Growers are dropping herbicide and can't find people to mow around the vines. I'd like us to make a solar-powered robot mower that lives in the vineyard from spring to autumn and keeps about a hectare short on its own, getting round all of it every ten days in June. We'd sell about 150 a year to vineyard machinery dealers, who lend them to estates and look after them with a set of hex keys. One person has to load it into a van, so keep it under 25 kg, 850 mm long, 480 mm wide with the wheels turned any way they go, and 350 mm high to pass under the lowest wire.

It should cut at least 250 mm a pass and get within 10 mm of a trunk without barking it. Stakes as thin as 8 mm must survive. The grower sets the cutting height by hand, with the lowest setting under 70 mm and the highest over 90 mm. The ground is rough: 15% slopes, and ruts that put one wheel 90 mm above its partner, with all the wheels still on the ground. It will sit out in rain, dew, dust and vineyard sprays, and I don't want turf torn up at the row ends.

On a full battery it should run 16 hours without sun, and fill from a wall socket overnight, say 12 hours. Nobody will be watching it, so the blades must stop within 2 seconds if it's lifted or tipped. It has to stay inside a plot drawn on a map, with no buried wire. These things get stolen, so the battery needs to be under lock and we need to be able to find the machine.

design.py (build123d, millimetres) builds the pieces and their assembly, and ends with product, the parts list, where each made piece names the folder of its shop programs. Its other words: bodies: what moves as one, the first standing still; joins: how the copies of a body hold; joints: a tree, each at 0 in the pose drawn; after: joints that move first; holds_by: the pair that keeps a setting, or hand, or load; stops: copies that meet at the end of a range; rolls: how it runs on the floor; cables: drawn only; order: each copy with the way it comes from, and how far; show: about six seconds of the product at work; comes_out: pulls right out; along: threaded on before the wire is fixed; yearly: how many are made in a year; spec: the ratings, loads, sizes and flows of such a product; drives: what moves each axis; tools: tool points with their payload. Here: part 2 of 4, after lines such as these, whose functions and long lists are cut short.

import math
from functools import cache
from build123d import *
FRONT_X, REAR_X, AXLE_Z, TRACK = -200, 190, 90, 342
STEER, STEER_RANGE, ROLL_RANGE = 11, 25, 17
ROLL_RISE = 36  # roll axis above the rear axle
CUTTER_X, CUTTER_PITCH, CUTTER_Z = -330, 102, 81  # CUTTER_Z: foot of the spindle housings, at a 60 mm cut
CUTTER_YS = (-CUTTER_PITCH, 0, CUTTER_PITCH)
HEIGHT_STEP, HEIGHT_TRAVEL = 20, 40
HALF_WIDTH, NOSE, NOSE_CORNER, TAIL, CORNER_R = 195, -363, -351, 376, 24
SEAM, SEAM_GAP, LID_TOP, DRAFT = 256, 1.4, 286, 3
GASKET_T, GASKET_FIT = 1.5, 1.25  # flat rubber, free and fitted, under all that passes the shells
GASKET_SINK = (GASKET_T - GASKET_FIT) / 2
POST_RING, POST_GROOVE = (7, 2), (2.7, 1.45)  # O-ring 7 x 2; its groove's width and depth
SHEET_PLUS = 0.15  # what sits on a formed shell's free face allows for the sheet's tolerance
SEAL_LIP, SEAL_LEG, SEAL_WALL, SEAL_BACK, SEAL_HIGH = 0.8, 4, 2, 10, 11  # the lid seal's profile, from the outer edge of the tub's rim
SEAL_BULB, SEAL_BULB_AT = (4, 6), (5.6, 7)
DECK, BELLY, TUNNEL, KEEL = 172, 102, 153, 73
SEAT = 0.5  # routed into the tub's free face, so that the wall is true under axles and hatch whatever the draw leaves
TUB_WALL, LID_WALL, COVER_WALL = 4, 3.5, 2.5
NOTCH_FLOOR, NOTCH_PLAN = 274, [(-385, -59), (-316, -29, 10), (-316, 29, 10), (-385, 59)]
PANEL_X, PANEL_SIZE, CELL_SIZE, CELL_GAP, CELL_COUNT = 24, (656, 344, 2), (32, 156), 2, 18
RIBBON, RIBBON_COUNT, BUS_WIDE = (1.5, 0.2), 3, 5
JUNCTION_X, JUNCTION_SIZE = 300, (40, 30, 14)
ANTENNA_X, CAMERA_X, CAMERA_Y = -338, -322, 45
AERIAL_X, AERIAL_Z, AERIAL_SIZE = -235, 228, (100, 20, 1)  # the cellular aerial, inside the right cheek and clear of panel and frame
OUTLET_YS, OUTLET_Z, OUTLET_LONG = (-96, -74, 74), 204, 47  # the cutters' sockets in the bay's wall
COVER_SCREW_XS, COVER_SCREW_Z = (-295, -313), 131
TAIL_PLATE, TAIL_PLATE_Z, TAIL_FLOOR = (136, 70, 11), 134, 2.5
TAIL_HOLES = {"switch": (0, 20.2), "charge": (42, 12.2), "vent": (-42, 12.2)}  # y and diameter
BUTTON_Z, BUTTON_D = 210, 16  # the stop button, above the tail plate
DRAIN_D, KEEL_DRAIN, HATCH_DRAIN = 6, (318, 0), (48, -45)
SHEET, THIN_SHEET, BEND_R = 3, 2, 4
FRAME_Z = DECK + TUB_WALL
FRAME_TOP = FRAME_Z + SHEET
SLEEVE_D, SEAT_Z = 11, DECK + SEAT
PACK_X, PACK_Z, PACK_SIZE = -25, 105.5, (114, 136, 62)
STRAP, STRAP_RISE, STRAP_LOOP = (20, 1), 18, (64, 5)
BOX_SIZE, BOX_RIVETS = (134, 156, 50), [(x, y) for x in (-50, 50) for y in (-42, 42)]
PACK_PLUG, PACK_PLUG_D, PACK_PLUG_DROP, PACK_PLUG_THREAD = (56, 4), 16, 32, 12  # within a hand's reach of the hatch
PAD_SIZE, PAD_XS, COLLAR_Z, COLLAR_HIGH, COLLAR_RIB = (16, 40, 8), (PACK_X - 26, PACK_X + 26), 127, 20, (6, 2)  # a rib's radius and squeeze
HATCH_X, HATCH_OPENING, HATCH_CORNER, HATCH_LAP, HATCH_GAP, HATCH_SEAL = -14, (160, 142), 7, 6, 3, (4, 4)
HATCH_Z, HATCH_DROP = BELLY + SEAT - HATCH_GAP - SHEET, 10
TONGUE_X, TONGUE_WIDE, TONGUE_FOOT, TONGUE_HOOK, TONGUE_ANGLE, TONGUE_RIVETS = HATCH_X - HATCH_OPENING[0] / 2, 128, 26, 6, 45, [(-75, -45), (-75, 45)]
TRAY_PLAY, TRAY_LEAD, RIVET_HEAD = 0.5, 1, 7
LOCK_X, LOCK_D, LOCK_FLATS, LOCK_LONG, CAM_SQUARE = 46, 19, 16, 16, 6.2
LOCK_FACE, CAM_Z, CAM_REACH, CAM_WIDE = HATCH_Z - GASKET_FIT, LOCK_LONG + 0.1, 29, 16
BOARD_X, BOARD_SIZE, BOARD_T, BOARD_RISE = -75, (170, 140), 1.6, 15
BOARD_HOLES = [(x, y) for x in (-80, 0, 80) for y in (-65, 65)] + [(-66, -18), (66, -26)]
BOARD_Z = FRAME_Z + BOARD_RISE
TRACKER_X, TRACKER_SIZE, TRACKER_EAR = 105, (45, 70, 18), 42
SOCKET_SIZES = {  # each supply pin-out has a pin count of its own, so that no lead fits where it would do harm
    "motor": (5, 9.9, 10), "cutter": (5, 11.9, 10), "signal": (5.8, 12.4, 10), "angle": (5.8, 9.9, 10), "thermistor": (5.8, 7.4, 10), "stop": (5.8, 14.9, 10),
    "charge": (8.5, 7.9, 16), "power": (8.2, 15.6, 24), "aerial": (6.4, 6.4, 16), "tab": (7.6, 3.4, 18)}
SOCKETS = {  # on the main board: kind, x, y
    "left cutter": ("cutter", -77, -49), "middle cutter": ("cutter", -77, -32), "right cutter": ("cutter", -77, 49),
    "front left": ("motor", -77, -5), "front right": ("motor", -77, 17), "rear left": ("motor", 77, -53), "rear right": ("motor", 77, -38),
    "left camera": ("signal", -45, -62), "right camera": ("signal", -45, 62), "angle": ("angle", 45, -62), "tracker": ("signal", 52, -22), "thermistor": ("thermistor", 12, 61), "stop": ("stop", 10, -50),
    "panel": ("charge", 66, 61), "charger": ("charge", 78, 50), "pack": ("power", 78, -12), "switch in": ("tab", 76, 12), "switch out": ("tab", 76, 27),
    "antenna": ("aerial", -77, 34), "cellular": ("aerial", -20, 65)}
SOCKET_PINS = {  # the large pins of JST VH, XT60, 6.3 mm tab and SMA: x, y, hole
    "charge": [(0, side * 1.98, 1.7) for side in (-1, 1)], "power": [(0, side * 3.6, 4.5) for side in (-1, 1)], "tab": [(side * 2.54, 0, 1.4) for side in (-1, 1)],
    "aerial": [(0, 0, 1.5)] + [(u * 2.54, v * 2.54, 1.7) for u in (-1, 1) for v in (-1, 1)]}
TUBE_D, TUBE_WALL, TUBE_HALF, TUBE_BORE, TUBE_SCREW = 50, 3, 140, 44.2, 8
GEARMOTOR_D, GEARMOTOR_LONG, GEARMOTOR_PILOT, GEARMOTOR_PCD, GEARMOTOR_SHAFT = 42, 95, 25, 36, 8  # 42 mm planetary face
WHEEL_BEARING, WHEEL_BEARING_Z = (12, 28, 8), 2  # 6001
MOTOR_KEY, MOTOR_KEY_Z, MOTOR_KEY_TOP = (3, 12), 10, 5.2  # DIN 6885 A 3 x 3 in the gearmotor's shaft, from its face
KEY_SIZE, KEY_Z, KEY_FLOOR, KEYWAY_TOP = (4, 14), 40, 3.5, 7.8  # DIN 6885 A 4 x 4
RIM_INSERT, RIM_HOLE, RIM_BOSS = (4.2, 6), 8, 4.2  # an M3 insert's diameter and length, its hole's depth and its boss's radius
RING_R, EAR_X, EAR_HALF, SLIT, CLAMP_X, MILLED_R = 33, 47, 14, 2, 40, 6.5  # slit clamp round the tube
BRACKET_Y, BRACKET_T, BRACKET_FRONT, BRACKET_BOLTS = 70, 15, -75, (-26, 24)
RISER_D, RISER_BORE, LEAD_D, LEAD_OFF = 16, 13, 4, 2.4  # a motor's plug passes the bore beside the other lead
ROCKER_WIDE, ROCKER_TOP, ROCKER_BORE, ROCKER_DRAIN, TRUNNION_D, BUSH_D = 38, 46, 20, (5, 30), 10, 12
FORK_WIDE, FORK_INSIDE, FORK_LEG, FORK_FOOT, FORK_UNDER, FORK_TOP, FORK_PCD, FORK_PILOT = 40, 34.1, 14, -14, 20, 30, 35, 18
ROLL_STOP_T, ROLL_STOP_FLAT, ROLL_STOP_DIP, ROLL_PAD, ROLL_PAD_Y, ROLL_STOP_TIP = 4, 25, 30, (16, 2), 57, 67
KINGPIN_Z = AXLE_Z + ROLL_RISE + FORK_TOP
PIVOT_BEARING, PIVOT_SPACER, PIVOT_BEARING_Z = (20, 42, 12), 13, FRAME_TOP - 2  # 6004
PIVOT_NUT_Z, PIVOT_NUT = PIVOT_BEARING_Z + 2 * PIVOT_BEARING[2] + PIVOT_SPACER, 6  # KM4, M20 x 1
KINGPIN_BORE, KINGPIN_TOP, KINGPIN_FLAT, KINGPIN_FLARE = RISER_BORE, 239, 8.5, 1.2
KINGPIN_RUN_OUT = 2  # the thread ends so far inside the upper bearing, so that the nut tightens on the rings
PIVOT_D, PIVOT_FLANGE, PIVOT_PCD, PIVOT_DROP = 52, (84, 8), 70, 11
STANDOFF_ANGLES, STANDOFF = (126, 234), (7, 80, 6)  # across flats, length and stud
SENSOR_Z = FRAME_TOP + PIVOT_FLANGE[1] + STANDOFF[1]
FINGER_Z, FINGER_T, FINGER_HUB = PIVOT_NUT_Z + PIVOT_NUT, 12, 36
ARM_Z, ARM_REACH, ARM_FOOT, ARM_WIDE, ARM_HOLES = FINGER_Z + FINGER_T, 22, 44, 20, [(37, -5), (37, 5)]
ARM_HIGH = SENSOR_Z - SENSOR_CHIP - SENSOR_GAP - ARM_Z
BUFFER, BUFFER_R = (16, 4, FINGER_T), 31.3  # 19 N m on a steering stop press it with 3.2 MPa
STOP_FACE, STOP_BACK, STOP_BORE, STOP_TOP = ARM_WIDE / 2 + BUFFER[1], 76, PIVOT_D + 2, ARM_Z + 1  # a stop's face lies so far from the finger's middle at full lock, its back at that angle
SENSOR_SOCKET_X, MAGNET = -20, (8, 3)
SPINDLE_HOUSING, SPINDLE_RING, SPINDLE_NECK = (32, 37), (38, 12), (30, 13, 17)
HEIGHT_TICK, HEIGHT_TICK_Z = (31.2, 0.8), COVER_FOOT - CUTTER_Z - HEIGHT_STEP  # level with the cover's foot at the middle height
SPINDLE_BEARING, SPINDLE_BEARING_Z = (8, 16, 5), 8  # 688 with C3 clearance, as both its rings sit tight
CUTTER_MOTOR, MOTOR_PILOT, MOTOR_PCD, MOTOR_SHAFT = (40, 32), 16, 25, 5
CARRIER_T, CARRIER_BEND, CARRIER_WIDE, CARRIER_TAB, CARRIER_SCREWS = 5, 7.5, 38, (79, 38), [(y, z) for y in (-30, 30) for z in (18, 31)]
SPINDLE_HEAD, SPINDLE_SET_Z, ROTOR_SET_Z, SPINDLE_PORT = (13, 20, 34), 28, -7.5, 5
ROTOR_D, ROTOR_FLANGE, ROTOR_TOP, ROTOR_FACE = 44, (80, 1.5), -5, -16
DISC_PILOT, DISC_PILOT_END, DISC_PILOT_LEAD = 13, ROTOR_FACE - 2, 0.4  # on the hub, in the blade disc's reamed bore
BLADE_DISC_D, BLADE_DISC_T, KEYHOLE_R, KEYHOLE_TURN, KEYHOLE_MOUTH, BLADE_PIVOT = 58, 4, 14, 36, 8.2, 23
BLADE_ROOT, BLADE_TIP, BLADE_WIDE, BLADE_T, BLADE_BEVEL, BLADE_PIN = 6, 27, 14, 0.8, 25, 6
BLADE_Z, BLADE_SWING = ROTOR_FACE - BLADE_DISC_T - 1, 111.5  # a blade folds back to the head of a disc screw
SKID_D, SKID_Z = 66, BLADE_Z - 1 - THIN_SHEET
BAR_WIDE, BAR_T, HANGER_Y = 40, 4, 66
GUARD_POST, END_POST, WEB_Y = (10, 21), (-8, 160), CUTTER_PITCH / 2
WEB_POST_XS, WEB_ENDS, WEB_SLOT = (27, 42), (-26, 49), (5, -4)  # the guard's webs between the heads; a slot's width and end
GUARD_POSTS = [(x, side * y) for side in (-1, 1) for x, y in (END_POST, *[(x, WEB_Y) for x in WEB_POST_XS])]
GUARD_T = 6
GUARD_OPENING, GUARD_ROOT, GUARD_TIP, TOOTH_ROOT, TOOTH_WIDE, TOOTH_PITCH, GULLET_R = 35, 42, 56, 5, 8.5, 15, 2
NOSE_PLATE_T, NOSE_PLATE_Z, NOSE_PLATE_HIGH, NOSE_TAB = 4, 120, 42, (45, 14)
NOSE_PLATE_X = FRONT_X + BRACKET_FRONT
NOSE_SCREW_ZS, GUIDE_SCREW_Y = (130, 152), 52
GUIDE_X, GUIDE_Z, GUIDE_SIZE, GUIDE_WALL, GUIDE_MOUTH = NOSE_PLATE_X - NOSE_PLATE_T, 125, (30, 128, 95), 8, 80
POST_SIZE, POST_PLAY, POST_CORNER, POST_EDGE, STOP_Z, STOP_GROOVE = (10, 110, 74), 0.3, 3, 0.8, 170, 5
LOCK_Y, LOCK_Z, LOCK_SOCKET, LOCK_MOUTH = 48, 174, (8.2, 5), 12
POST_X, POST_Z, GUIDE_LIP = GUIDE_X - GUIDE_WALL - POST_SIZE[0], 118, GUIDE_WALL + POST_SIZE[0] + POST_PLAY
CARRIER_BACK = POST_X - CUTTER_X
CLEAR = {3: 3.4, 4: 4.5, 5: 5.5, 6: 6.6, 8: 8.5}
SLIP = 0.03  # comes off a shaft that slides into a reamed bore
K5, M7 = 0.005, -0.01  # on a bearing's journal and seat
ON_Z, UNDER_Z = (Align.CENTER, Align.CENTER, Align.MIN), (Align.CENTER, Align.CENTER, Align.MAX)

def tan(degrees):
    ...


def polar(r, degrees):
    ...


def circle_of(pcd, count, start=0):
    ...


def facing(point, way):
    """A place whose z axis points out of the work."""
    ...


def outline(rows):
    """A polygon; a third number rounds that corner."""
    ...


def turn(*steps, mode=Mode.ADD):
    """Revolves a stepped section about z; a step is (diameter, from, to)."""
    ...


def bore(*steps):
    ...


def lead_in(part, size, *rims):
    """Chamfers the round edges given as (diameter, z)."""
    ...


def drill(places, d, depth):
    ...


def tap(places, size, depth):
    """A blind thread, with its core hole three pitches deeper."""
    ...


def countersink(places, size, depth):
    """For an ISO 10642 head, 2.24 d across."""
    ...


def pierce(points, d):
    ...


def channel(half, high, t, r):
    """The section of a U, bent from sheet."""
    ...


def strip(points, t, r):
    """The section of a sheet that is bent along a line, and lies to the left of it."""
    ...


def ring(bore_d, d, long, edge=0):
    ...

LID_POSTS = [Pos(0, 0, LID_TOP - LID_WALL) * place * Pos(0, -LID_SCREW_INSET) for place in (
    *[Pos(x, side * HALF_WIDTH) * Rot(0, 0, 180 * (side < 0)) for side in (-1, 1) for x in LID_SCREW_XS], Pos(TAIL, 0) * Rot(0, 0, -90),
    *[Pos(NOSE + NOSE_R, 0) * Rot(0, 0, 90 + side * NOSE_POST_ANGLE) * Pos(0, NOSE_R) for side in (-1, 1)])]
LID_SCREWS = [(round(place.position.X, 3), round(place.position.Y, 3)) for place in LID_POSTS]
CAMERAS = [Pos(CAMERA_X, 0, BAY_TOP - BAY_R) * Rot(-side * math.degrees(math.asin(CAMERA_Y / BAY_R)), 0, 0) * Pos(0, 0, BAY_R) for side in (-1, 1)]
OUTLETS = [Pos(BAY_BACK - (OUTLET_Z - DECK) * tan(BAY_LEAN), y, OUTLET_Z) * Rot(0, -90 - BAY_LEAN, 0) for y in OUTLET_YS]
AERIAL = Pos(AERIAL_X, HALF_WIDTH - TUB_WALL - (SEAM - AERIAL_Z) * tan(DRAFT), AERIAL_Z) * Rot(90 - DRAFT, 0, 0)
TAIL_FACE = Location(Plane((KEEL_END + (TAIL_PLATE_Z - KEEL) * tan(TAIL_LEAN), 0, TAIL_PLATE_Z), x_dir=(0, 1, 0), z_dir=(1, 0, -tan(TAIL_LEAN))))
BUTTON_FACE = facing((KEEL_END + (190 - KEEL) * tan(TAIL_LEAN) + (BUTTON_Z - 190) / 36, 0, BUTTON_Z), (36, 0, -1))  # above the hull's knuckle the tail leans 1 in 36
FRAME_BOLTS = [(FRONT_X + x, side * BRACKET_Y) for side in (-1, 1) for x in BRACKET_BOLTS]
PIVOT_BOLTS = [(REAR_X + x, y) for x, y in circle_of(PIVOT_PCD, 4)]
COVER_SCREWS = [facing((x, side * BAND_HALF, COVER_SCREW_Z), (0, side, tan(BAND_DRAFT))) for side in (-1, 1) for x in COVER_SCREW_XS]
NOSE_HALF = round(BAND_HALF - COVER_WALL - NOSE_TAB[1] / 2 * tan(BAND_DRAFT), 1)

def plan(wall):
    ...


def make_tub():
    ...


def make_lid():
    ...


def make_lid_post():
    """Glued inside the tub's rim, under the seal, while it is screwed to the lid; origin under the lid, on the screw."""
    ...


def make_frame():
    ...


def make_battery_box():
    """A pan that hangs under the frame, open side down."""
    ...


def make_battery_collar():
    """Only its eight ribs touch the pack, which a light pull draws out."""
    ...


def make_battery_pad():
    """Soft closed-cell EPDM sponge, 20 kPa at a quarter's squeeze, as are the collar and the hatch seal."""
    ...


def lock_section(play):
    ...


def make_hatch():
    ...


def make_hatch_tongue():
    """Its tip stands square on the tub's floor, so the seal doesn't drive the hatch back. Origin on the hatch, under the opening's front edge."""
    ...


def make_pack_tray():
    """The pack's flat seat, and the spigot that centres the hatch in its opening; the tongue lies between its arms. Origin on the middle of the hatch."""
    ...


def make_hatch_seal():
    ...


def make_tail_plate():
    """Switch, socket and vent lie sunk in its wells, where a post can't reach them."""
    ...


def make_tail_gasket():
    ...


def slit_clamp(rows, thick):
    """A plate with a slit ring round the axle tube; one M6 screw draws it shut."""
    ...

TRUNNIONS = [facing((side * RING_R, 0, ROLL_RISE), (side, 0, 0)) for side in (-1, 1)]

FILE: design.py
FORK_HOLES, STANDOFFS = circle_of(FORK_PCD, 4, 45), [polar(PIVOT_PCD / 2, angle) for angle in STANDOFF_ANGLES]
ROLL_STOP_Z, ROLL_PAD_Z = FORK_UNDER - ROLL_STOP_T, TUBE_D / 2 - ROLL_RISE + ROLL_PAD[1]
ROLL_PADS = [Rot(side * ROLL_RANGE, 0, 0) * Pos(0, side * ROLL_PAD_Y, ROLL_PAD_Z) for side in (-1, 1)]
FORK_SCREWS = [facing((x, y, ROLL_STOP_Z), (0, 0, -1)) for x, y in FORK_HOLES]
ROCKER_DRAINS = [facing((0, side * ROCKER_WIDE / 2, ROCKER_DRAIN[1]), (0, side, 0)) for side in (-1, 1)]
BUFFERS = [Rot(0, 0, side * STEER_RANGE) * Pos(BUFFER_R, side * (STOP_FACE - BUFFER[1] / 2), FINGER_Z) for side in (-1, 1)]
BARREL_TOP, STOP_RISE = PIVOT_NUT_Z + 4 - FRAME_TOP, STOP_TOP - FRAME_TOP


def make_rocker():
    """The leads are gripped only at the foot of its bore, and rise freely through the roll axis."""
    rows = [(-RING_R, 0), (-RING_R, ROCKER_TOP, 2), (RING_R, ROCKER_TOP, 2), (RING_R, EAR_HALF, MILLED_R), (EAR_X, EAR_HALF, 1.5), (EAR_X, -EAR_HALF, 1.5), (0, -EAR_HALF)]
    with BuildPart() as part:
        add(slit_clamp(rows, ROCKER_WIDE))
        tap(TRUNNIONS, 8, 15)
        drill([(0, 0, ROCKER_TOP)], ROCKER_BORE, ROCKER_TOP - 20)
        drill(ROCKER_DRAINS, ROCKER_DRAIN[0], ROCKER_WIDE / 2)
    return part.part


def make_fork():
    """Origin on the roll axis."""
    out = FORK_INSIDE + FORK_LEG
    half = [(FORK_INSIDE, FORK_UNDER, MILLED_R), (FORK_INSIDE, FORK_FOOT, 2), (out, FORK_FOOT, 2), (out, FORK_TOP, 12)]
    with BuildPart() as part:
        extrude(Plane.XZ * outline(half + [(-x, z, r) for x, z, r in reversed(half)]), amount=FORK_WIDE / 2, both=True)
        Cylinder(BUSH_D / 2, 2 * out, rotation=(0, 90, 0), mode=Mode.SUBTRACT)
        drill([(0, 0, FORK_TOP)], FORK_PILOT, FORK_TOP - FORK_UNDER)
        drill([(x, y, FORK_TOP) for x, y in FORK_HOLES], CLEAR[5], FORK_TOP - FORK_UNDER)
    return part.part


def make_roll_stop():
    """At the end of the roll, the axle tube lies along one of its wings; origin on the roll axis."""
    tip = (Rot(ROLL_RANGE, 0, 0) * Pos(0, ROLL_STOP_TIP, ROLL_PAD_Z)).position
    run = (ROLL_STOP_Z - tip.Z + (tip.Y - ROLL_STOP_FLAT) * tan(ROLL_RANGE)) / (tan(ROLL_STOP_DIP) + tan(ROLL_RANGE))
    wing = [(ROLL_STOP_FLAT, ROLL_STOP_Z), (ROLL_STOP_FLAT + run, ROLL_STOP_Z - run * tan(ROLL_STOP_DIP)), (tip.Y, tip.Z)]
    with BuildPart() as part:
        extrude(Plane.YZ * strip([(-y, z) for y, z in reversed(wing)] + wing, ROLL_STOP_T, ROLL_STOP_T), amount=FORK_WIDE / 2, both=True)
        drill([(0, 0, FORK_UNDER)], FORK_PILOT + 1, ROLL_STOP_T)
        countersink(FORK_SCREWS, 5, ROLL_STOP_T)
    return part.part


KINGPIN_FLANGE, KINGPIN_SEAT, KINGPIN_THREAD, KINGPIN_END = (46, 0, 8), PIVOT_BEARING_Z - KINGPIN_Z, PIVOT_NUT_Z - KINGPIN_RUN_OUT - KINGPIN_Z, KINGPIN_TOP - KINGPIN_Z


def make_kingpin():
    """Hollow for the rear motors' leads; origin on the fork."""
    with BuildPart() as part:
        turn((FORK_PILOT - SLIP, -6, 0), KINGPIN_FLANGE, (25, KINGPIN_FLANGE[2], KINGPIN_SEAT), (PIVOT_BEARING[0] + K5, KINGPIN_SEAT, KINGPIN_END))
        bore((KINGPIN_BORE, -6, KINGPIN_END))
        lead_in(part, 0.5, (FORK_PILOT - SLIP, -6), (KINGPIN_BORE, KINGPIN_END), (25, KINGPIN_SEAT), (KINGPIN_FLANGE[0], KINGPIN_FLANGE[2]))
        lead_in(part, KINGPIN_FLARE, (KINGPIN_BORE, -6))
        lead_in(part, 1, (PIVOT_BEARING[0], KINGPIN_END))
        with Locations((KINGPIN_FLAT, 0, FINGER_Z - KINGPIN_Z - 1)):  # the flat clocks the stop finger, which two locknuts clamp
            Box(2, PIVOT_BEARING[0], KINGPIN_END, align=(Align.MIN, Align.CENTER, Align.MIN), mode=Mode.SUBTRACT)
        drill([(x, y, KINGPIN_FLANGE[2]) for x, y in FORK_HOLES], 5, KINGPIN_FLANGE[2])
    return part.part


def stop_lugs(barrel):
    """The section of the two steering stops, alone or on the housing's barrel."""
    reach = PIVOT_FLANGE[0]
    face = [tuple((Rot(0, 0, STEER_RANGE) * Pos(along, STOP_FACE)).position)[:2] for along in (STOP_FACE, reach)]
    with BuildSketch() as sketch:
        Polygon(*face, polar(reach, STOP_BACK), (0, 0), align=None)
        mirror(about=Plane.XZ)
        Circle(PIVOT_FLANGE[0] / 2, mode=Mode.INTERSECT)
        if barrel:
            Circle(PIVOT_D / 2)
            fillet([v for v in sketch.vertices() if abs(math.hypot(v.X, v.Y) - PIVOT_D / 2) < 0.01 and abs(v.Y) > 1], MILLED_R)
        else:
            Circle(STOP_BORE / 2, mode=Mode.SUBTRACT)
    return sketch.sketch


def make_pivot_housing():
    """Its two lugs end the steering travel; origin on the frame."""
    seat, low, high, (flange, thick) = PIVOT_BEARING[1] + M7, PIVOT_BEARING_Z - FRAME_TOP, PIVOT_NUT_Z - FRAME_TOP, PIVOT_FLANGE
    barrel, lugs = stop_lugs(True), stop_lugs(False)
    with BuildPart() as part:
        turn((PIVOT_D, -PIVOT_DROP, 0), (flange, 0, thick))
        extrude(barrel, amount=BARREL_TOP, dir=(0, 0, 1))
        extrude(lugs, amount=STOP_RISE, dir=(0, 0, 1))
        bore((seat, -PIVOT_DROP, high), (37, high, BARREL_TOP), (44.5, low - 1.85, low))  # groove for DIN 472 42
        lead_in(part, 0.8, (PIVOT_D, -PIVOT_DROP), (seat, -PIVOT_DROP))
        drill([(x, y, thick) for x, y in circle_of(PIVOT_PCD, 4)], 6, thick)
        drill([(x, y, thick) for x, y in STANDOFFS], 4, thick)
    return part.part


def make_pivot_ring():
    """Spreads the pull of the four bolts over the tub's wall."""
    with BuildPart() as part:
        with BuildSketch():
            Circle(PIVOT_FLANGE[0] / 2 + 2)
            pierce([(0, 0)], PIVOT_D + 0.5)
            pierce(circle_of(PIVOT_PCD, 4), CLEAR[6])
        extrude(amount=THIN_SHEET)
    return part.part


def make_inner_spacer():
    return ring(PIVOT_BEARING[0] + 0.1, 25, PIVOT_SPACER, 0.3)


def make_outer_spacer():
    return ring(37, PIVOT_BEARING[1] - 0.1, PIVOT_SPACER, 0.3)


def make_stop_finger():
    """Its flanks meet the steering buffers over their whole face; it also carries the magnet arm."""
    with BuildPart() as part:
        with BuildSketch() as plate:
            Circle(FINGER_HUB / 2)
            Rectangle(ARM_FOOT, ARM_WIDE, align=(Align.MIN, Align.CENTER))
            fillet(plate.vertices().filter_by_position(Axis.X, 1, FINGER_HUB / 2 - 1), 6)
            fillet(plate.vertices().group_by(Axis.X)[-1], 2)
        extrude(amount=FINGER_T)
        with BuildSketch():
            Circle(PIVOT_BEARING[0] / 2 + 0.15)
            split(bisect_by=Plane.YZ.offset(KINGPIN_FLAT + 0.15), keep=Keep.BOTTOM)
        extrude(amount=FINGER_T, mode=Mode.SUBTRACT)
        tap([(x, y, FINGER_T) for x, y in ARM_HOLES], 3, 8)
    return part.part


def make_magnet_arm():
    """Holds the magnet over the kingpin's mouth; it goes on once the locknuts are tight."""
    t, under = SHEET, ARM_HIGH - SHEET
    with BuildPart() as part:
        extrude(Plane.XZ * strip([(-8, under), (ARM_REACH, under), (ARM_REACH, 0), (ARM_FOOT, 0)], t, t), amount=ARM_WIDE / 2, both=True)
        drill([(x, y, t) for x, y in ARM_HOLES], CLEAR[3], t)
        drill([(0, 0, ARM_HIGH)], MAGNET[0] + 0.15, t)
    return part.part


def make_sensor_board():
    with BuildPart() as part:
        with BuildSketch():
            add(outline([(-31, -34, 4), (-16, -34, 4), (13, -13, 4), (13, 13, 4), (-16, 34, 4), (-31, 34, 4)]))
            pierce(STANDOFFS, 4.3)
        extrude(amount=BOARD_T)
    return part.part


def make_main_board():
    with BuildPart() as part:
        with BuildSketch():
            RectangleRounded(*BOARD_SIZE, 3)
            pierce(BOARD_HOLES, 3.2)
            for kind, x, y in SOCKETS.values():
                for u, v, hole in SOCKET_PINS.get(kind, ()):
                    pierce([(x + u, y + v)], hole)
        extrude(amount=BOARD_T)
    return part.part


# ================================================================ cutting block
MOTOR_HOLES, KEYHOLE_ANGLES, BLADE_ANGLES = circle_of(MOTOR_PCD, 3, 60), (60, 180, 300), (0, 120, 240)
KEYHOLES, BLADE_PIVOTS = [polar(KEYHOLE_R, a) for a in KEYHOLE_ANGLES], [polar(BLADE_PIVOT, a) for a in BLADE_ANGLES]
SPINDLE_SET, ROTOR_SET = facing((SPINDLE_HEAD[0] / 2, 0, SPINDLE_SET_Z), (1, 0, 0)), facing((9, 0, ROTOR_SET_Z), (1, 0, 0))
PORT_MOUTH = facing((SPINDLE_HOUSING[0] / 2, 0, SPINDLE_SET_Z), (1, 0, 0))
SPINDLE_TOP, SPINDLE_END, SPINDLE_FLAT = SPINDLE_BEARING_Z + 2 * SPINDLE_BEARING[2], DISC_PILOT_END + 0.5, 3.5
NOSE_SCREWS = [(side * BRACKET_Y, z) for side in (-1, 1) for z in NOSE_SCREW_ZS]
GUIDE_SCREWS = [(side * GUIDE_SCREW_Y, z) for side in (-1, 1) for z in NOSE_SCREW_ZS]
POST_HOLES = [(facing((0, y, CUTTER_Z + SPINDLE_HOUSING[1] + z - POST_Z), (-1, 0, 0)), 5) for y, z in CARRIER_SCREWS] + [(facing((0, 0, STOP_Z - POST_Z), (-1, 0, 0)), 4)]
POST_SOCKETS = [facing((0, LOCK_Y, LOCK_Z - POST_Z - k * HEIGHT_STEP), (-1, 0, 0)) for k in range(3)]
LOCK_THREAD = facing((-GUIDE_SIZE[0], LOCK_Y, LOCK_Z - GUIDE_Z), (-1, 0, 0))


def make_nose_plate():
    """Origin at the middle of its back's lower edge."""
    t, (tab, tab_high), low = NOSE_PLATE_T, NOSE_TAB, COVER_SCREW_Z - NOSE_TAB[1] / 2 - NOSE_PLATE_Z
    half = [(BRACKET_Y + 12, 0), (110, low), (140, low), (140, low + tab_high), (110, low + tab_high), (BRACKET_Y + 12, NOSE_PLATE_HIGH)]
    with BuildPart() as part:
        extrude(Rot(0, 0, 90) * channel(NOSE_HALF, tab, t, 1.5 * t), amount=NOSE_PLATE_HIGH, dir=(0, 0, 1))
        extrude(Plane.YZ * outline(half + [(-y, z) for y, z in reversed(half)]), amount=tab, both=True, mode=Mode.INTERSECT)
        drill([facing((0, y, z - NOSE_PLATE_Z), (1, 0, 0)) for y, z in NOSE_SCREWS], CLEAR[6], t)
        drill([facing((0, y, z - NOSE_PLATE_Z), (1, 0, 0)) for y, z in GUIDE_SCREWS], CLEAR[5], t)
        drill([Pos(-NOSE_PLATE_X, 0, -NOSE_PLATE_Z) * place for place in COVER_SCREWS], 4, COVER_WALL + t + 1)
    return part.part


def make_height_guide():
    """A T-slot for the post, whose side wall bears the thrust of the height screw."""
    deep, wide, high = GUIDE_SIZE
    with BuildPart() as part:
        with BuildSketch():
            Rectangle(deep, wide, align=(Align.MAX, Align.CENTER))
            with Locations((-GUIDE_WALL, 0)):
                Rectangle(POST_SIZE[0] + POST_PLAY, POST_SIZE[1] + POST_PLAY, align=(Align.MAX, Align.CENTER), mode=Mode.SUBTRACT)
                Rectangle(deep, GUIDE_MOUTH, align=(Align.MAX, Align.CENTER), mode=Mode.SUBTRACT)
        extrude(amount=high)
        drill([LOCK_THREAD], 8, deep - GUIDE_LIP)
        drill([facing((0, y, z - GUIDE_Z), (1, 0, 0)) for y, z in GUIDE_SCREWS], 5, GUIDE_WALL)
        with BuildSketch(Plane.YZ.offset(-GUIDE_WALL)):  # its ends stop the M4 screw in the post
            with Locations((0, STOP_Z + HEIGHT_TRAVEL / 2 - GUIDE_Z)):
                SlotOverall(HEIGHT_TRAVEL + 4, STOP_GROOVE, rotation=90)
        extrude(amount=STOP_GROOVE, mode=Mode.SUBTRACT)
    return part.part


def make_height_post():
    """Milled on all four sliding faces. The height screw bottoms in one of its three sockets and forces it against the guide."""
    (thick, wide, long), lead = POST_SIZE, (LOCK_MOUTH - LOCK_SOCKET[0]) / 2
    with BuildPart() as part:
        with BuildSketch(Plane.YZ):
            RectangleRounded(wide, long, POST_CORNER, align=(Align.CENTER, Align.MIN))
        extrude(amount=thick)
        chamfer(part.faces().filter_by(Axis.X).edges(), POST_EDGE)
        drill(POST_SOCKETS, *LOCK_SOCKET)
        with Locations(*POST_SOCKETS):
            Cone(LOCK_SOCKET[0] / 2, LOCK_MOUTH / 2, lead, align=UNDER_Z, mode=Mode.SUBTRACT)
        for place, size in POST_HOLES:
            drill([place], size, thick)
    return part.part


def spindle_holes(d):
    for y in CUTTER_YS:
        pierce([(0, y)], d)
        pierce([(u, y + v) for u, v in MOTOR_HOLES], CLEAR[3])
    pierce([(0, -HANGER_Y), (0, HANGER_Y)], CLEAR[5])


def make_carrier():
    """The three motors stand on it."""
    t, back, (wide, high) = CARRIER_T, CARRIER_BACK, CARRIER_TAB
    with BuildPart() as part:
        with BuildSketch():
            SlotCenterToCenter(2 * CUTTER_PITCH, CARRIER_WIDE, rotation=90)
            spindle_holes(MOTOR_PILOT + 0.2)
        extrude(amount=t)
        section = [(16, 0), (back, 0, CARRIER_BEND + t), (back, high), (back - t, high), (back - t, t, CARRIER_BEND), (16, t)]
        extrude(Plane.XZ * outline(section), amount=wide / 2, both=True)
        drill([facing((back, y, z), (1, 0, 0)) for y, z in CARRIER_SCREWS], CLEAR[5], t)
    return part.part


def make_cutter_bar():
    """Ties the feet of the spindle housings together; the guard hangs from its ends and its two ears."""
    (end_x, end_y), ear, half = END_POST, WEB_ENDS[1], BAR_WIDE / 2
    side = [(half, WEB_Y - 40, 10), (ear, WEB_Y - 14, 8), (ear, WEB_Y + 14, 8), (half, WEB_Y + 40, 10), (half, CUTTER_PITCH + 16, 10), (end_x + 6, end_y + 7, 6), (end_x - 8, end_y + 7, 6), (-half, CUTTER_PITCH + 22, 10)]
    with BuildPart() as part:
        with BuildSketch():
            add(outline(side + [(x, -y, r) for x, y, r in reversed(side)]))
            spindle_holes(13)
            pierce(GUARD_POSTS, CLEAR[5])
        extrude(amount=BAR_T)
    return part.part


def make_spindle_housing():
    (d, long), seat = SPINDLE_HOUSING, SPINDLE_BEARING[1] + M7
    with BuildPart() as part:
        turn((d, 0, long), (SPINDLE_RING[0], 0, SPINDLE_RING[1]))
        for floor, low, high in (SPINDLE_NECK, (HEIGHT_TICK[0], HEIGHT_TICK_Z - HEIGHT_TICK[1] / 2, HEIGHT_TICK_Z + HEIGHT_TICK[1] / 2)):
            revolve(Plane.XZ * outline([(floor / 2, low), (d, low), (d, high), (floor / 2, high)]), Axis.Z, mode=Mode.SUBTRACT)
        bore((seat, 0, SPINDLE_TOP), (14.5, SPINDLE_TOP, long), (MOTOR_PILOT, long - 3, long), (16.8, SPINDLE_BEARING_Z - 1.1, SPINDLE_BEARING_Z))  # groove for a 16 mm snap ring
        lead_in(part, 0.5, (seat, 0), (MOTOR_PILOT, long), (d, long), (SPINDLE_RING[0], 0), SPINDLE_RING)
        drill([(x, y, long) for x, y in MOTOR_HOLES], CLEAR[3], long)
        drill([PORT_MOUTH], SPINDLE_PORT, d / 2)  # the spindle's set screw is tightened through it, once motor and bearings are home
    return part.part


def make_spindle():
    journal = SPINDLE_BEARING[0]
    with BuildPart() as part:
        turn((journal - SLIP, SPINDLE_END, SPINDLE_BEARING_Z), (journal + K5, SPINDLE_BEARING_Z, SPINDLE_TOP), (10, SPINDLE_TOP, SPINDLE_HEAD[1]), SPINDLE_HEAD)
        bore((MOTOR_SHAFT, SPINDLE_HEAD[2] - 12, SPINDLE_HEAD[2]))
        lead_in(part, 0.4, (journal - SLIP, SPINDLE_END), (SPINDLE_HEAD[0], SPINDLE_HEAD[2]), (MOTOR_SHAFT, SPINDLE_HEAD[2]))
        tap([facing((0, 0, SPINDLE_END), (0, 0, -1))], 4, 9)
        drill([SPINDLE_SET], 3, 5.5)
        with Locations((SPINDLE_FLAT, 0, ROTOR_SET_Z)):
            Box(2, journal, 5, align=(Align.MIN, Align.CENTER, Align.CENTER), mode=Mode.SUBTRACT)
    return part.part


def make_spindle_sleeve():
    """Track of the lip seal."""
    return ring(SPINDLE_BEARING[0], 10, SPINDLE_BEARING_Z - ROTOR_TOP, 0.3)


def make_cutter_hub():
    """Its flange roofs the roots of the blades, and flings grass away from the seal; its pilot centres the blade disc."""
    (flange, thick), under, shoulder = ROTOR_FLANGE, ROTOR_FACE + 1.5, ROTOR_FACE + 6
    with BuildPart() as part:
        turn((DISC_PILOT - SLIP, DISC_PILOT_END, ROTOR_FACE), (38, ROTOR_FACE, under), (flange, under, under + thick), (ROTOR_D, under + thick, shoulder), (18, shoulder, ROTOR_TOP))
        bore((SPINDLE_BEARING[0], DISC_PILOT_END, ROTOR_TOP))
        lead_in(part, 0.5, (ROTOR_D, shoulder), (flange, under + thick), (SPINDLE_BEARING[0], ROTOR_TOP))
        lead_in(part, DISC_PILOT_LEAD, (DISC_PILOT - SLIP, DISC_PILOT_END))
        drill([(x, y, shoulder) for x, y in KEYHOLES], 4, 6)
        drill([ROTOR_SET], 3, 6)
    return part.part


def disc_slots(wide):
    for angle in KEYHOLE_ANGLES:
        SlotArc(Edge.make_circle(KEYHOLE_R, start_angle=angle, end_angle=angle + KEYHOLE_TURN), wide, mode=Mode.SUBTRACT)


def make_blade_disc():
    """With its three screws slack, a twist brings their heads to the round openings.."""
    with BuildPart() as part:
        with BuildSketch():
            Circle(BLADE_DISC_D / 2)
            pierce([(0, 0)], DISC_PILOT)
            pierce(BLADE_PIVOTS, 4)
            disc_slots(CLEAR[4])
            pierce([polar(KEYHOLE_R, angle + KEYHOLE_TURN) for angle in KEYHOLE_ANGLES], KEYHOLE_MOUTH)
        extrude(amount=BLADE_DISC_T)
        lead_in(part, DISC_PILOT_LEAD, (DISC_PILOT, 0), (DISC_PILOT, BLADE_DISC_T))
    return part.part


def make_skid_disc():
    """Shuts the guard's opening under the blades against stones, and against the hand that lifts the block."""
    with BuildPart() as part:
        with BuildSketch():
            Circle(SKID_D / 2)
            pierce(BLADE_PIVOTS, CLEAR[4])
            disc_slots(KEYHOLE_MOUTH)
        extrude(amount=THIN_SHEET)
    return part.part


def make_blade():
    """Both long edges cut, so that the spindle can reverse."""
    half, run = BLADE_WIDE / 2, BLADE_T / tan(BLADE_BEVEL)
    with BuildPart() as part:
        extrude(Plane.YZ.offset(-BLADE_ROOT) * outline([(-half, 0), (half, 0), (half - run, BLADE_T), (run - half, BLADE_T)]), amount=BLADE_ROOT + BLADE_TIP, dir=(1, 0, 0))
        Cylinder(BLADE_TIP, 2 * BLADE_T, mode=Mode.INTERSECT)  # the round tip lets neighbouring heads sweep to within 2 mm
        drill([(0, 0, BLADE_T)], BLADE_PIN + 0.25, BLADE_T)
    return part.part

def make_blade_washer():
    """Its spigot is longer than the blade is thick, which leaves the blade free.."""
    with BuildPart() as part:
        turn((10, -1, 0), (BLADE_PIN, 0, 1))
        bore((4.2, -1, 1))
    return part.part


def make_guard():
    """Three toothed rings under the blades: grass passes between the teeth, a 6 mm stake doesn't. A disc drops through with its blades folded.
    When the nose lands on a stone, the webs between the rings carry it, each on two posts."""
    fan = [180 + k * TOOTH_PITCH for k in range(-4, 5)] + [k * TOOTH_PITCH for k in range(-2, 3)]
    flank, head = [k * TOOTH_PITCH for k in range(3, 6)], GUARD_TIP - TOOTH_WIDE / 2
    with BuildSketch() as tooth:
        Polygon((GUARD_ROOT - 2, -TOOTH_ROOT / 2), (head, -TOOTH_WIDE / 2), (head, TOOTH_WIDE / 2), (GUARD_ROOT - 2, TOOTH_ROOT / 2), align=None)
        with Locations((head, 0)):
            Circle(TOOTH_WIDE / 2)
    (end_x, end_y), (nose, tail), (slot, slot_end) = END_POST, WEB_ENDS, WEB_SLOT
    edge = [(nose, 6), (nose + 5, 15), (0, 14), (22, 21), (tail, 6, 6)]
    web = [(x, WEB_Y - y, *r) for x, y, *r in edge] + [(x, WEB_Y + y, *r) for x, y, *r in reversed(edge)]
    end = [(end_x - 12, end_y - 25), (end_x + 11, end_y - 22), (end_x + 14, end_y + 7, 8), (end_x - 10, end_y + 7, 8), (end_x - 20, end_y - 10)]
    with BuildPart() as part:
        with BuildSketch() as plate:
            for y in CUTTER_YS:
                with Locations((0, y)):
                    Circle(GUARD_ROOT)
                add([Pos(0, y) * Rot(0, 0, angle) * tooth.sketch for angle in fan + [math.copysign(a, y) for a in flank if y]])
            for rows in (web, end):
                add([outline(rows), outline([(row[0], -row[1], *row[2:]) for row in reversed(rows)])])
            fillet([v for v in plate.vertices() for y in CUTTER_YS if abs(math.hypot(v.X, v.Y - y) - GUARD_ROOT) < 0.01], GULLET_R)
            with Locations((nose, -WEB_Y), (nose, WEB_Y)):  # leads the grass between two heads to their blades
                SlotOverall(2 * (slot_end - nose), slot, mode=Mode.SUBTRACT)
            pierce([(0, y) for y in CUTTER_YS], 2 * GUARD_OPENING)
            pierce(GUARD_POSTS, CLEAR[5])
        extrude(amount=GUARD_T)
    return part.part


def make_guard_post():
    return ring(5, *GUARD_POST, 0.5)


# ================================================================ standard parts
HEADS = {"ISO4762": {3: (5.5, 3, 2.5), 4: (7, 4, 3), 5: (8.5, 5, 4), 6: (10, 6, 5), 8: (13, 8, 6)}, "ISO7380": {3: (5.7, 1.65, 2), 4: (7.6, 2.2, 2.5), 5: (9.5, 2.75, 3), 6: (10.5, 3.3, 4)}}


def key_socket(flats, top, deep):
    with BuildSketch(Plane.XY.offset(top)) as sketch:
        RegularPolygon(flats / 2, 6, major_radius=False)
    extrude(sketch.sketch, amount=-deep, mode=Mode.SUBTRACT)


def domed(d, high):
    with BuildSketch(Plane.XZ) as section:
        with BuildLine():
            Polyline((d / 4, high), (0, high), (0, 0), (d / 2, 0), (d / 2, 0.15 * high))
            RadiusArc((d / 2, 0.15 * high), (d / 4, high), -0.55 * d)
        make_face()
    revolve(section.sketch, Axis.Z)


@cache
def screw(name):
    """By its standard's name; origin under the head, shank toward -z."""
    kind, size = name.split()
    d, long = map(float, size.lstrip("M").split("x"))
    with BuildPart() as part:
        turn((d, -long, 0))
        if kind == "ISO4762":
            head, high, key = HEADS[kind][d]
            turn((head, 0, high))
            key_socket(key, high, high / 2)
        elif kind == "ISO7380":
            head, high, key = HEADS[kind][d]
            domed(head, high)
            key_socket(key, high, 0.6 * high)
        elif kind == "ISO10642":
            Cone(d / 2, 1.12 * d, 0.62 * d, align=UNDER_Z)
            key_socket(0.6 * d, 0, 0.45 * d)
        elif kind == "ISO4026":
            key_socket(d / 2, 0, 0.4 * long)
    return part.part


@cache
def nut(d, flats, high):
    with BuildPart() as part:
        with BuildSketch():
            RegularPolygon(flats / 2, 6, major_radius=False)
            pierce([(0, 0)], d)
        extrude(amount=high)
    return part.part


@cache
def turned(*steps, hole=0):
    """A plain round part."""
    with BuildPart() as part:
        turn(*steps)
        if hole:
            bore((hole, min(s[1] for s in steps), max(s[2] for s in steps)))
    return part.part


def rivet(grip):
    with BuildPart() as part:
        turn((4, -grip, 0))
        domed(RIVET_HEAD, 2.4)
        mirror(about=Plane.XY.offset(-grip / 2))
    return part.part


def flush_rivet(grip):
    with BuildPart() as part:
        domed(RIVET_HEAD, 2.4)
        mirror(about=Plane.XY, mode=Mode.REPLACE)
        turn((4, 0, grip))
        with Locations((0, 0, grip)):
            Cone(2, RIVET_HEAD / 2, RIVET_HEAD / 2 - 2, align=UNDER_Z)
    return part.part


def bearing(bore_d, d, wide):
    """Inner and outer ring; the seals lie 0.3 under the faces."""
    split_d = round(bore_d + 0.32 * (d - bore_d), 1)
    with BuildPart() as outer:
        turn((d, 0, wide))
        bore((split_d + 0.1, 0, wide), (d - 0.3 * (d - bore_d), 0, 0.3), (d - 0.3 * (d - bore_d), wide - 0.3, wide))
    return ring(bore_d, split_d, wide), outer.part


def lip_seal(shaft, d, wide):
    rows = [(d / 2, 0), (d / 2, wide), (shaft / 2 + 1, wide), (shaft / 2 - 0.1, wide / 2), (shaft / 2 + 1, 1), (shaft / 2 + 1.5, wide - 1), (d / 2 - 1, wide - 1), (d / 2 - 1, 0)]
    with BuildPart() as part:
        revolve(Plane.XZ * outline(rows), Axis.Z)
    return part.part


def o_ring(bore_d, cord):
    with BuildPart() as part:
        Torus((bore_d + cord) / 2, cord / 2)
    return part.part


def rim_insert():
    """Tapered like its moulded hole; origin on its outer face."""
    d, long = RIM_INSERT
    with BuildPart() as part:
        Cone(d / 2 - long * tan(1), d / 2, long, align=UNDER_Z)
        bore((3, -long, 0))
    return part.part


def parallel_key():
    with BuildPart() as part:
        with BuildSketch(Plane.YZ):
            SlotOverall(KEY_SIZE[1], KEY_SIZE[0], rotation=90)
        extrude(amount=KEY_SIZE[0])
    return part.part


def shoulder_screw():
    with BuildPart() as part:
        turn((8, -13, 0), (TRUNNION_D - SLIP, 0, 16), (16, 16, 23))
        key_socket(5, 23, 4)
    return part.part


def sensor_standoff():
    flats, long, stud = STANDOFF
    with BuildPart() as part:
        with BuildSketch():
            RegularPolygon(flats / 2, 6, major_radius=False)
        extrude(amount=long)
        turn((4, -stud, 0))
        bore((4, long - 10, long))
    return part.part


def lock_nut():
    with BuildPart() as part:
        turn((26, 0, 0.5), (32, 0.5, PIVOT_NUT))
        bore((PIVOT_BEARING[0], 0, PIVOT_NUT))
        with PolarLocations(16, 4, 45):
            Box(4, 4, PIVOT_NUT, align=ON_Z, mode=Mode.SUBTRACT)
    return part.part


def motor_case(d, long, pilot, pilot_long, shaft, holes):
    """Face on z = 0, shaft toward +z."""
    with BuildPart() as part:
        turn((d, -long, 0), (pilot - SLIP, 0, pilot_long))
        lead_in(part, 1, (d, -long))
        bore((shaft + 0.1, -12, pilot_long))
        drill([(x, y, 0) for x, y in holes], 3, 7)
    return part.part


def motor_shaft(d, long, flat_from, flat):
    with BuildPart() as part:
        turn((d - 0.02, -11.9, long))
        with Locations((flat, 0, flat_from)):
            Box(d, d, long, align=(Align.MIN, Align.CENTER, Align.MIN), mode=Mode.SUBTRACT)
    return part.part


def keyed_shaft():
    """The gearmotor's, with its key toward +y."""
    with BuildPart() as part:
        turn((GEARMOTOR_SHAFT - 0.02, -11.9, 17))
        with BuildSketch(Plane.XZ.offset(-MOTOR_KEY_TOP)):
            with Locations((0, MOTOR_KEY_Z)):
                SlotOverall(MOTOR_KEY[1], MOTOR_KEY[0], rotation=90)
        extrude(amount=MOTOR_KEY[0])
    return part.part


def solar_panel():
    with BuildPart() as part:
        Box(*PANEL_SIZE, align=ON_Z)
        with BuildSketch(Plane((JUNCTION_X - PANEL_X, 0, 0))):
            RectangleRounded(*JUNCTION_SIZE[:2], 4)
        extrude(amount=-JUNCTION_SIZE[2])
    return part.part


CELL_PITCH, CELL_T = (CELL_SIZE[0] + CELL_GAP + 0.5, CELL_SIZE[1] + CELL_GAP), 0.5


def cell_ribbons(long):
    with BuildSketch() as sketch:
        with GridLocations(0, CELL_PITCH[1] / RIBBON_COUNT, 1, 2 * RIBBON_COUNT):
            Rectangle(long, RIBBON[0])
    return sketch.sketch


def solar_cells():
    """Two rows of eighteen, in series."""
    span = CELL_PITCH[0] * (CELL_COUNT - 1)
    with BuildPart() as part:
        with BuildSketch():
            with GridLocations(*CELL_PITCH, CELL_COUNT, 2):
                Rectangle(*CELL_SIZE)
            add(cell_ribbons(span))
            with Locations((span / 2, 0)):
                Rectangle(4, 2 * CELL_GAP)
        extrude(amount=CELL_T)
    return part.part


def solar_ribbons():
    """The tinned ribbons over the cells, and a bus strip across each end."""
    long = CELL_PITCH[0] * CELL_COUNT + 2 * BUS_WIDE
    with BuildPart() as part:
        extrude(Plane.XY.offset(CELL_T) * cell_ribbons(long), amount=RIBBON[1])
        with GridLocations(long, 0, 2, 1):
            Box(BUS_WIDE, 2 * CELL_PITCH[1] * (1 - 0.5 / RIBBON_COUNT) + BUS_WIDE, CELL_T + RIBBON[1], align=ON_Z)
    return part.part


def lid_seal():
    """Glued over the tub's rim. It stands up inside the lid and its bulb presses outward, so the height of the trimmed edges doesn't matter."""
    face, leg = SEAL_BACK - SEAL_WALL, TUB_WALL + SEAL_LEG * tan(DRAFT)
    rim = plan(0).face().outer_wire()
    with BuildPart() as part:
        with BuildSketch(Plane.YZ * Pos(-HALF_WIDTH, 0)):
            Polygon((0.5, SEAL_LIP), (0.5, 0), (TUB_WALL, 0), (leg, -SEAL_LEG), (leg + SEAL_WALL, -SEAL_LEG), (SEAL_BACK, 0), (SEAL_BACK, SEAL_HIGH), (face, SEAL_HIGH), (face, SEAL_LIP), align=None)
            with Locations(SEAL_BULB_AT):
                Circle(SEAL_BULB[1] / 2)
                Circle(SEAL_BULB[0] / 2, mode=Mode.SUBTRACT)
        sweep(path=rim)
    return part.part


def antenna():
    with BuildPart() as part:
        with BuildSketch():
            RectangleRounded(38, 42, 10)
        extrude(amount=17, taper=6)
        fillet(part.faces().sort_by(Axis.Z)[-1].edges(), 5)
        turn((10, -11, 0))
        bore((3.2, -11, -2))
    return part.part


def camera():
    """Hangs by its hollow stud; the lens looks toward -x."""
    with BuildPart() as part:
        with Locations((0, 0, -0.1)):
            Box(26, 20, 12, align=UNDER_Z)
        fillet(part.edges().filter_by(Axis.X), 2)
        with Locations(facing((-13, 0, -6), (-1, 0, 0))):
            Cylinder(4.5, 4, align=ON_Z)
        drill([facing((-17, 0, -6), (-1, 0, 0))], 6, 0.8)
        turn((10, -0.1, 11))
        bore((3.2, 2, 11))
    return part.part


def gasket(hole, outer):
    return turned((outer, -GASKET_SINK, GASKET_FIT + GASKET_SINK), hole=hole + 0.2)


def cutter_socket():
    """M12 x 1 to IEC 61076-2-101, with a panel thread behind its hexagon."""
    with BuildPart() as part:
        add(nut(4, 15, 3.5))
        turn((12, -12, 14))
    return part.part


def cutter_plug():
    """Origin on its socket's."""
    with BuildPart() as part:
        turn((15, 6, 19), (13, 19, 36), (8, 36, OUTLET_LONG))
        bore((12, 6, 14))
    return part.part


def pull_strap():
    """Stuck round the foot of the pack; its loop lies flat in the tray."""
    (wide, t), half = STRAP, PACK_SIZE[1] / 2
    with BuildPart() as part:
        with BuildSketch(Plane.YZ):
            Polygon((-half, STRAP_RISE), (-half - t, STRAP_RISE), (-half - t, -t), (half + t, -t), (half + t, STRAP_RISE), (half, STRAP_RISE), (half, 0), (-half, 0), align=None)
            with Locations((0, -STRAP_LOOP[1] / 2)):
                SlotOverall(*STRAP_LOOP)
                SlotOverall(*(size - 2 * t for size in STRAP_LOOP), mode=Mode.SUBTRACT)
        extrude(amount=wide / 2, both=True)
    return part.part


def block(size, corner):
    with BuildPart() as part:
        with BuildSketch():
            RectangleRounded(*size[:2], corner)
        extrude(amount=size[2])
    return part.part


def tracker():
    with BuildPart() as part:
        add(block(TRACKER_SIZE, 5))
        with BuildSketch():
            SlotCenterToCenter(2 * TRACKER_EAR, 14, rotation=90)
            pierce([(0, -TRACKER_EAR), (0, TRACKER_EAR)], CLEAR[4])
        extrude(amount=3)
    return part.part


def socket(kind):
    """A keyed header with its plug in place; the latch is on -x."""
    size = SOCKET_SIZES[kind]
    with BuildPart() as part:
        Box(*size, align=ON_Z)
        with Locations((-size[0] / 2, 0, size[2] / 2)):
            Box(1.2, 3, size[2] / 2, align=ON_Z)
    return part.part


def switch_body():
    with BuildPart() as part:
        turn((20, -18, 0), (24, 0, 3))
        with Locations((0, 0, -4)):
            Box(13.2, 15, 8, align=ON_Z, mode=Mode.SUBTRACT)
        Cylinder(1.05, 16, rotation=(0, 90, 0), mode=Mode.SUBTRACT)
    return part.part


def switch_rocker():
    with BuildPart() as part:
        extrude(Plane.YZ * outline([(-6, -1.5), (6, -1.5), (6, 6), (0, 4), (-6, 3)]), amount=6.5, both=True)
        Cylinder(1, 15.8, rotation=(0, 90, 0))
    return part.part


def lock_barrel():
    with BuildPart() as part:
        extrude(lock_section(0), amount=LOCK_LONG)
        turn((25, -2, 0))
        bore((12.1, -2, LOCK_LONG), (14.1, -2, -0.5))
    return part.part


def lock_plug():
    with BuildPart() as part:
        turn((14, -2, -0.55), (12, -0.55, CAM_Z))
        with Locations((0, 0, CAM_Z)):
            Box(CAM_SQUARE, CAM_SQUARE, SHEET - 0.2, align=ON_Z)
        drill([(0, 0, CAM_Z + SHEET - 0.2)], 4, 8)
        with Locations((0, 0, -2)):
            Box(7, 1.6, 4, align=ON_Z, mode=Mode.SUBTRACT)
    return part.part


def circlip(bore_d, d, thick):
    with BuildPart() as part:
        add(ring(bore_d, d, thick))
        Box(d, 0.3 * d, thick, align=(Align.MIN, Align.CENTER, Align.MIN), mode=Mode.SUBTRACT)
    return part.part


def cable_seal(bore_d, long):
    """Slit, so that it closes round two leads; they lie side by side along x."""
    with BuildPart() as part:
        turn((bore_d + 1.3, -long, 0), (bore_d + 3, 0, 1.5))
        drill([(side * LEAD_OFF, 0, 1.5) for side in (-1, 1)], LEAD_D, long + 1.5)
    return part.part


# ================================================================ places
FRONT = Pos(FRONT_X, 0, AXLE_Z)
KINGPIN_AXIS = Pos(REAR_X, 0, 0)
STEERED = KINGPIN_AXIS * Rot(0, 0, STEER)
REAR = STEERED * Pos(0, 0, AXLE_Z)
ROLL_AXIS = REAR * Pos(0, 0, ROLL_RISE)
DRIVES = [axle * Pos(0, side * TUBE_HALF, 0) * Rot(-side * 90, 0, 0) for axle in (FRONT, REAR) for side in (-1, 1)]
BRACKETS = [FRONT * Pos(0, side * BRACKET_Y, 0) for side in (-1, 1)]
BLOCK = Pos(CUTTER_X, 0, CUTTER_Z)
SPINDLES = [BLOCK * Pos(0, y, 0) for y in CUTTER_YS]
BLADES = [spindle * Rot(0, 0, angle) * Pos(BLADE_PIVOT, 0, BLADE_Z) for spindle in SPINDLES for angle in BLADE_ANGLES]
LOCK = Pos(LOCK_X, 0, LOCK_FACE)
TAIL_SEATS = {name: TAIL_FACE * Pos(y, 0, GASKET_FIT + TAIL_FLOOR) for name, (y, _) in TAIL_HOLES.items()}
TAIL_OUT = {name: TAIL_FACE * Pos(y, 0, 2 * GASKET_FIT + TAIL_FLOOR) for name, (y, _) in TAIL_HOLES.items()}
TAIL_IN = {name: TAIL_FACE * Pos(y, 0, -TUB_WALL) * Rot(180, 0, 0) for name, (y, _) in TAIL_HOLES.items()}
SENSOR_PLUG = KINGPIN_AXIS * Pos(SENSOR_SOCKET_X, 0, SENSOR_Z + BOARD_T + SOCKET_SIZES["angle"][0] / 2) * Rot(0, 0, 180) * Rot(0, 90, 0)
OVER = Rot(180, 0, 0)


def sockets_of(kind):
    return [Pos(BOARD_X + x, y, BOARD_Z + BOARD_T) for k, x, y in SOCKETS.values() if k == kind]


def at_each(places, part):
    return [place * part for place in places]


def within(places, *spots):
    """The same spots in each of several like units."""
    return [place * (spot if isinstance(spot, Location) else Pos(*spot)) for place in places for spot in spots]


def over(points, z, turn_by=Location()):
    return [Pos(x, y, z) * turn_by for x, y in points]


DECK_BOLTS = over(FRAME_BOLTS, FRAME_TOP) + over(PIVOT_BOLTS, SEAT_Z - THIN_SHEET, OVER)

if __name__ == "__main__":
    wheel_inner, wheel_outer = bearing(*WHEEL_BEARING)
    pivot_inner, pivot_outer = bearing(*PIVOT_BEARING)
    spindle_inner, spindle_outer = bearing(*SPINDLE_BEARING)
    wheel_bearings = within(DRIVES, (0, 0, WHEEL_BEARING_Z), (0, 0, WHEEL_BEARING_Z + WHEEL_BEARING[2]))
    pivot_bearings = [Pos(REAR_X, 0, z) for z in (PIVOT_BEARING_Z, PIVOT_NUT_Z - PIVOT_BEARING[2])]
    spindle_bearings = within(SPINDLES, (0, 0, SPINDLE_BEARING_Z + SPINDLE_BEARING[2]), (0, 0, SPINDLE_BEARING_Z))
    hangers = [(0, -HANGER_Y), (0, HANGER_Y)]
    assembly = Compound(children=[
        make_tub(),  # Tub-1
        make_lid(),  # Lid-1
        Pos(0, 0, SEAM) * lid_seal(),  # Lid seal-1
        *at_each(LID_POSTS, make_lid_post()),  # Lid post
        *at_each(LID_POSTS, turned((5, -8, 0), hole=4)),  # Post insert
        *at_each(within(LID_POSTS, (0, 0, POST_RING[1] / 2 - POST_GROOVE[1] - 0.1)), o_ring(*POST_RING)),  # Post O-ring
        *at_each(over(LID_SCREWS, LID_TOP), screw("ISO10642 M4x12")),  # Lid screw
        Pos(PANEL_X, 0, LID_TOP + SHEET_PLUS) * solar_panel(),  # Solar panel-1
        Pos(PANEL_X, 0, LID_TOP + SHEET_PLUS + PANEL_SIZE[2]) * solar_cells(),  # Solar cells-1
        Pos(PANEL_X, 0, LID_TOP + SHEET_PLUS + PANEL_SIZE[2]) * solar_ribbons(),  # Solar ribbons-1
        Pos(ANTENNA_X, 0, NOTCH_FLOOR + GASKET_FIT) * antenna(),  # Antenna-1
        AERIAL * block(AERIAL_SIZE, 3),  # Cellular aerial-1
        *at_each(within(CAMERAS, (0, 0, 0.1 - GASKET_FIT)), camera()),  # Camera
        *at_each([*within(CAMERAS, OVER), Pos(ANTENNA_X, 0, NOTCH_FLOOR)], gasket(10, 16)),  # Stud gasket
        *at_each([*within(CAMERAS, (0, 0, TUB_WALL)), Pos(ANTENNA_X, 0, NOTCH_FLOOR - LID_WALL) * OVER], nut(10, 16, 5)),  # Stud nut
        *at_each(within(OUTLETS, (0, 0, GASKET_FIT)), cutter_socket()),  # Cutter socket
        *at_each(within(OUTLETS, (0, 0, GASKET_FIT)), cutter_plug()),  # Cutter plug
        *at_each([*OUTLETS, TAIL_SEATS["charge"], TAIL_SEATS["vent"]], gasket(12, 16)),  # Gland gasket
        *at_each([*within(OUTLETS, Pos(0, 0, -TUB_WALL) * OVER), TAIL_IN["charge"], TAIL_IN["vent"]], nut(12, 18, 6)),  # Gland nut
        TAIL_FACE * Pos(0, 0, -GASKET_SINK) * make_tail_gasket(),  # Tail gasket-1
        TAIL_FACE * Pos(0, 0, GASKET_FIT) * make_tail_plate(),  # Tail plate-1
        TAIL_SEATS["switch"] * gasket(20, 24),  # Switch gasket-1
        TAIL_OUT["switch"] * switch_body(),  # Main switch-1
        TAIL_OUT["switch"] * switch_rocker(),  # Switch rocker-1
        TAIL_IN["switch"] * nut(20, 24, 4),  # Switch nut-1
        TAIL_OUT["charge"] * turned((12, -18, 0), (17, 0, 3), (13, 3, 6)),  # Charge socket-1
        TAIL_OUT["vent"] * turned((12, -16, 0), (17, 0, 6), hole=3),  # Vent-1
        BUTTON_FACE * gasket(BUTTON_D, 22),  # Button gasket-1
        BUTTON_FACE * Pos(0, 0, GASKET_FIT) * turned((BUTTON_D, -22, 0), (22, 0, 3), (18, 3, 9), (30, 9, 18)),  # Stop button-1
        *at_each([Pos(*KEEL_DRAIN, KEEL), Pos(*HATCH_DRAIN, HATCH_Z)], turned((12, -2, 0), (DRAIN_D + 0.6, 0, TUB_WALL))),  # Drain valve
        *at_each(over(FRAME_BOLTS + PIVOT_BOLTS, SEAT_Z), ring(CLEAR[6], SLEEVE_D, TUB_WALL - SEAT)),  # Deck sleeve
        Pos(0, 0, FRAME_Z) * make_frame(),  # Frame-1
        *at_each(DECK_BOLTS, ring(8, 11, 1)),  # Bolt seal
        *at_each(DECK_BOLTS, turned((8, -0.15, 1.15), hole=6)),  # Bolt seal lip
        *at_each(within(DECK_BOLTS[:4], (0, 0, 1)), screw("ISO4762 M6x20")),  # Frame bolt
        *at_each(over([(BOARD_X + x, y) for x, y in BOARD_HOLES], FRAME_Z), ring(3, 4.2, BOARD_RISE)),  # Board standoff
        Pos(BOARD_X, 0, BOARD_Z) * make_main_board(),  # Main board-1
        *at_each(over([(BOARD_X + x, y) for x, y in BOARD_HOLES], BOARD_Z + BOARD_T), screw("ISO7380 M3x8")),  # Board screw
        *at_each(sockets_of("motor"), socket("motor")),  # Motor socket
        *at_each(sockets_of("cutter"), socket("cutter")),  # Cutter header
        *at_each(sockets_of("signal"), socket("signal")),  # Signal socket
        *at_each([*sockets_of("angle"), SENSOR_PLUG], socket("angle")),  # Angle socket
        *at_each(sockets_of("thermistor"), socket("thermistor")),  # Thermistor socket
        *at_each(sockets_of("stop"), socket("stop")),  # Stop socket
        *at_each(sockets_of("charge"), socket("charge")),  # Charge header
        *at_each(sockets_of("power"), socket("power")),  # Power socket
        *at_each(sockets_of("tab"), socket("tab")),  # Switch tab
        *at_each(sockets_of("aerial"), socket("aerial")),  # Aerial socket
        Pos(TRACKER_X, 0, FRAME_TOP) * tracker(),  # Tracker-1
        *at_each([Pos(TRACKER_X, side * TRACKER_EAR, FRAME_Z) * OVER for side in (-1, 1)], turned((5.4, -0.9, 0), (7.9, 0, 2), hole=4)),  # Tracker nut
        *at_each([Pos(TRACKER_X, side * TRACKER_EAR, FRAME_TOP + 3) for side in (-1, 1)], screw("ISO7380 M4x8")),  # Tracker screw
        Pos(PACK_X, 0, FRAME_Z) * OVER * make_battery_box(),  # Battery box-1
        *at_each(over([(PACK_X + x, y) for x, y in BOX_RIVETS], FRAME_TOP), rivet(SHEET + THIN_SHEET)),  # Box rivet
        Pos(*PACK_PLUG, FRAME_Z) * turned((18, -PACK_PLUG_DROP, -2), (20, -2, 0), (PACK_PLUG_D, 0, PACK_PLUG_THREAD)),  # Pack connector-1
        *at_each([Pos(*PACK_PLUG, FRAME_TOP), BUTTON_FACE * Pos(0, 0, -TUB_WALL) * OVER], nut(PACK_PLUG_D, 19, 4)),  # Connector nut
        Pos(PACK_X, 0, COLLAR_Z) * make_battery_collar(),  # Battery collar-1
        *at_each([Pos(x, 0, FRAME_Z - THIN_SHEET - PAD_SIZE[2]) for x in PAD_XS], make_battery_pad()),  # Battery pad
        Pos(PACK_X, 0, PACK_Z) * block(PACK_SIZE, 9),  # Battery-1
        Pos(PACK_X, 0, PACK_Z) * pull_strap(),  # Pull strap-1
        Pos(HATCH_X, 0, HATCH_Z) * make_hatch(),  # Hatch-1
        Pos(HATCH_X, 0, HATCH_Z + SHEET) * make_hatch_seal(),  # Hatch seal-1
        Pos(TONGUE_X, 0, HATCH_Z + SHEET) * make_hatch_tongue(),  # Hatch tongue-1
        *at_each(over(TONGUE_RIVETS, HATCH_Z), flush_rivet(SHEET + THIN_SHEET)),  # Tongue rivet
        Pos(HATCH_X, 0, HATCH_Z + SHEET) * make_pack_tray(),  # Pack tray-1
        LOCK * lock_barrel(),  # Lock-1
        LOCK * lock_plug(),  # Lock plug-1
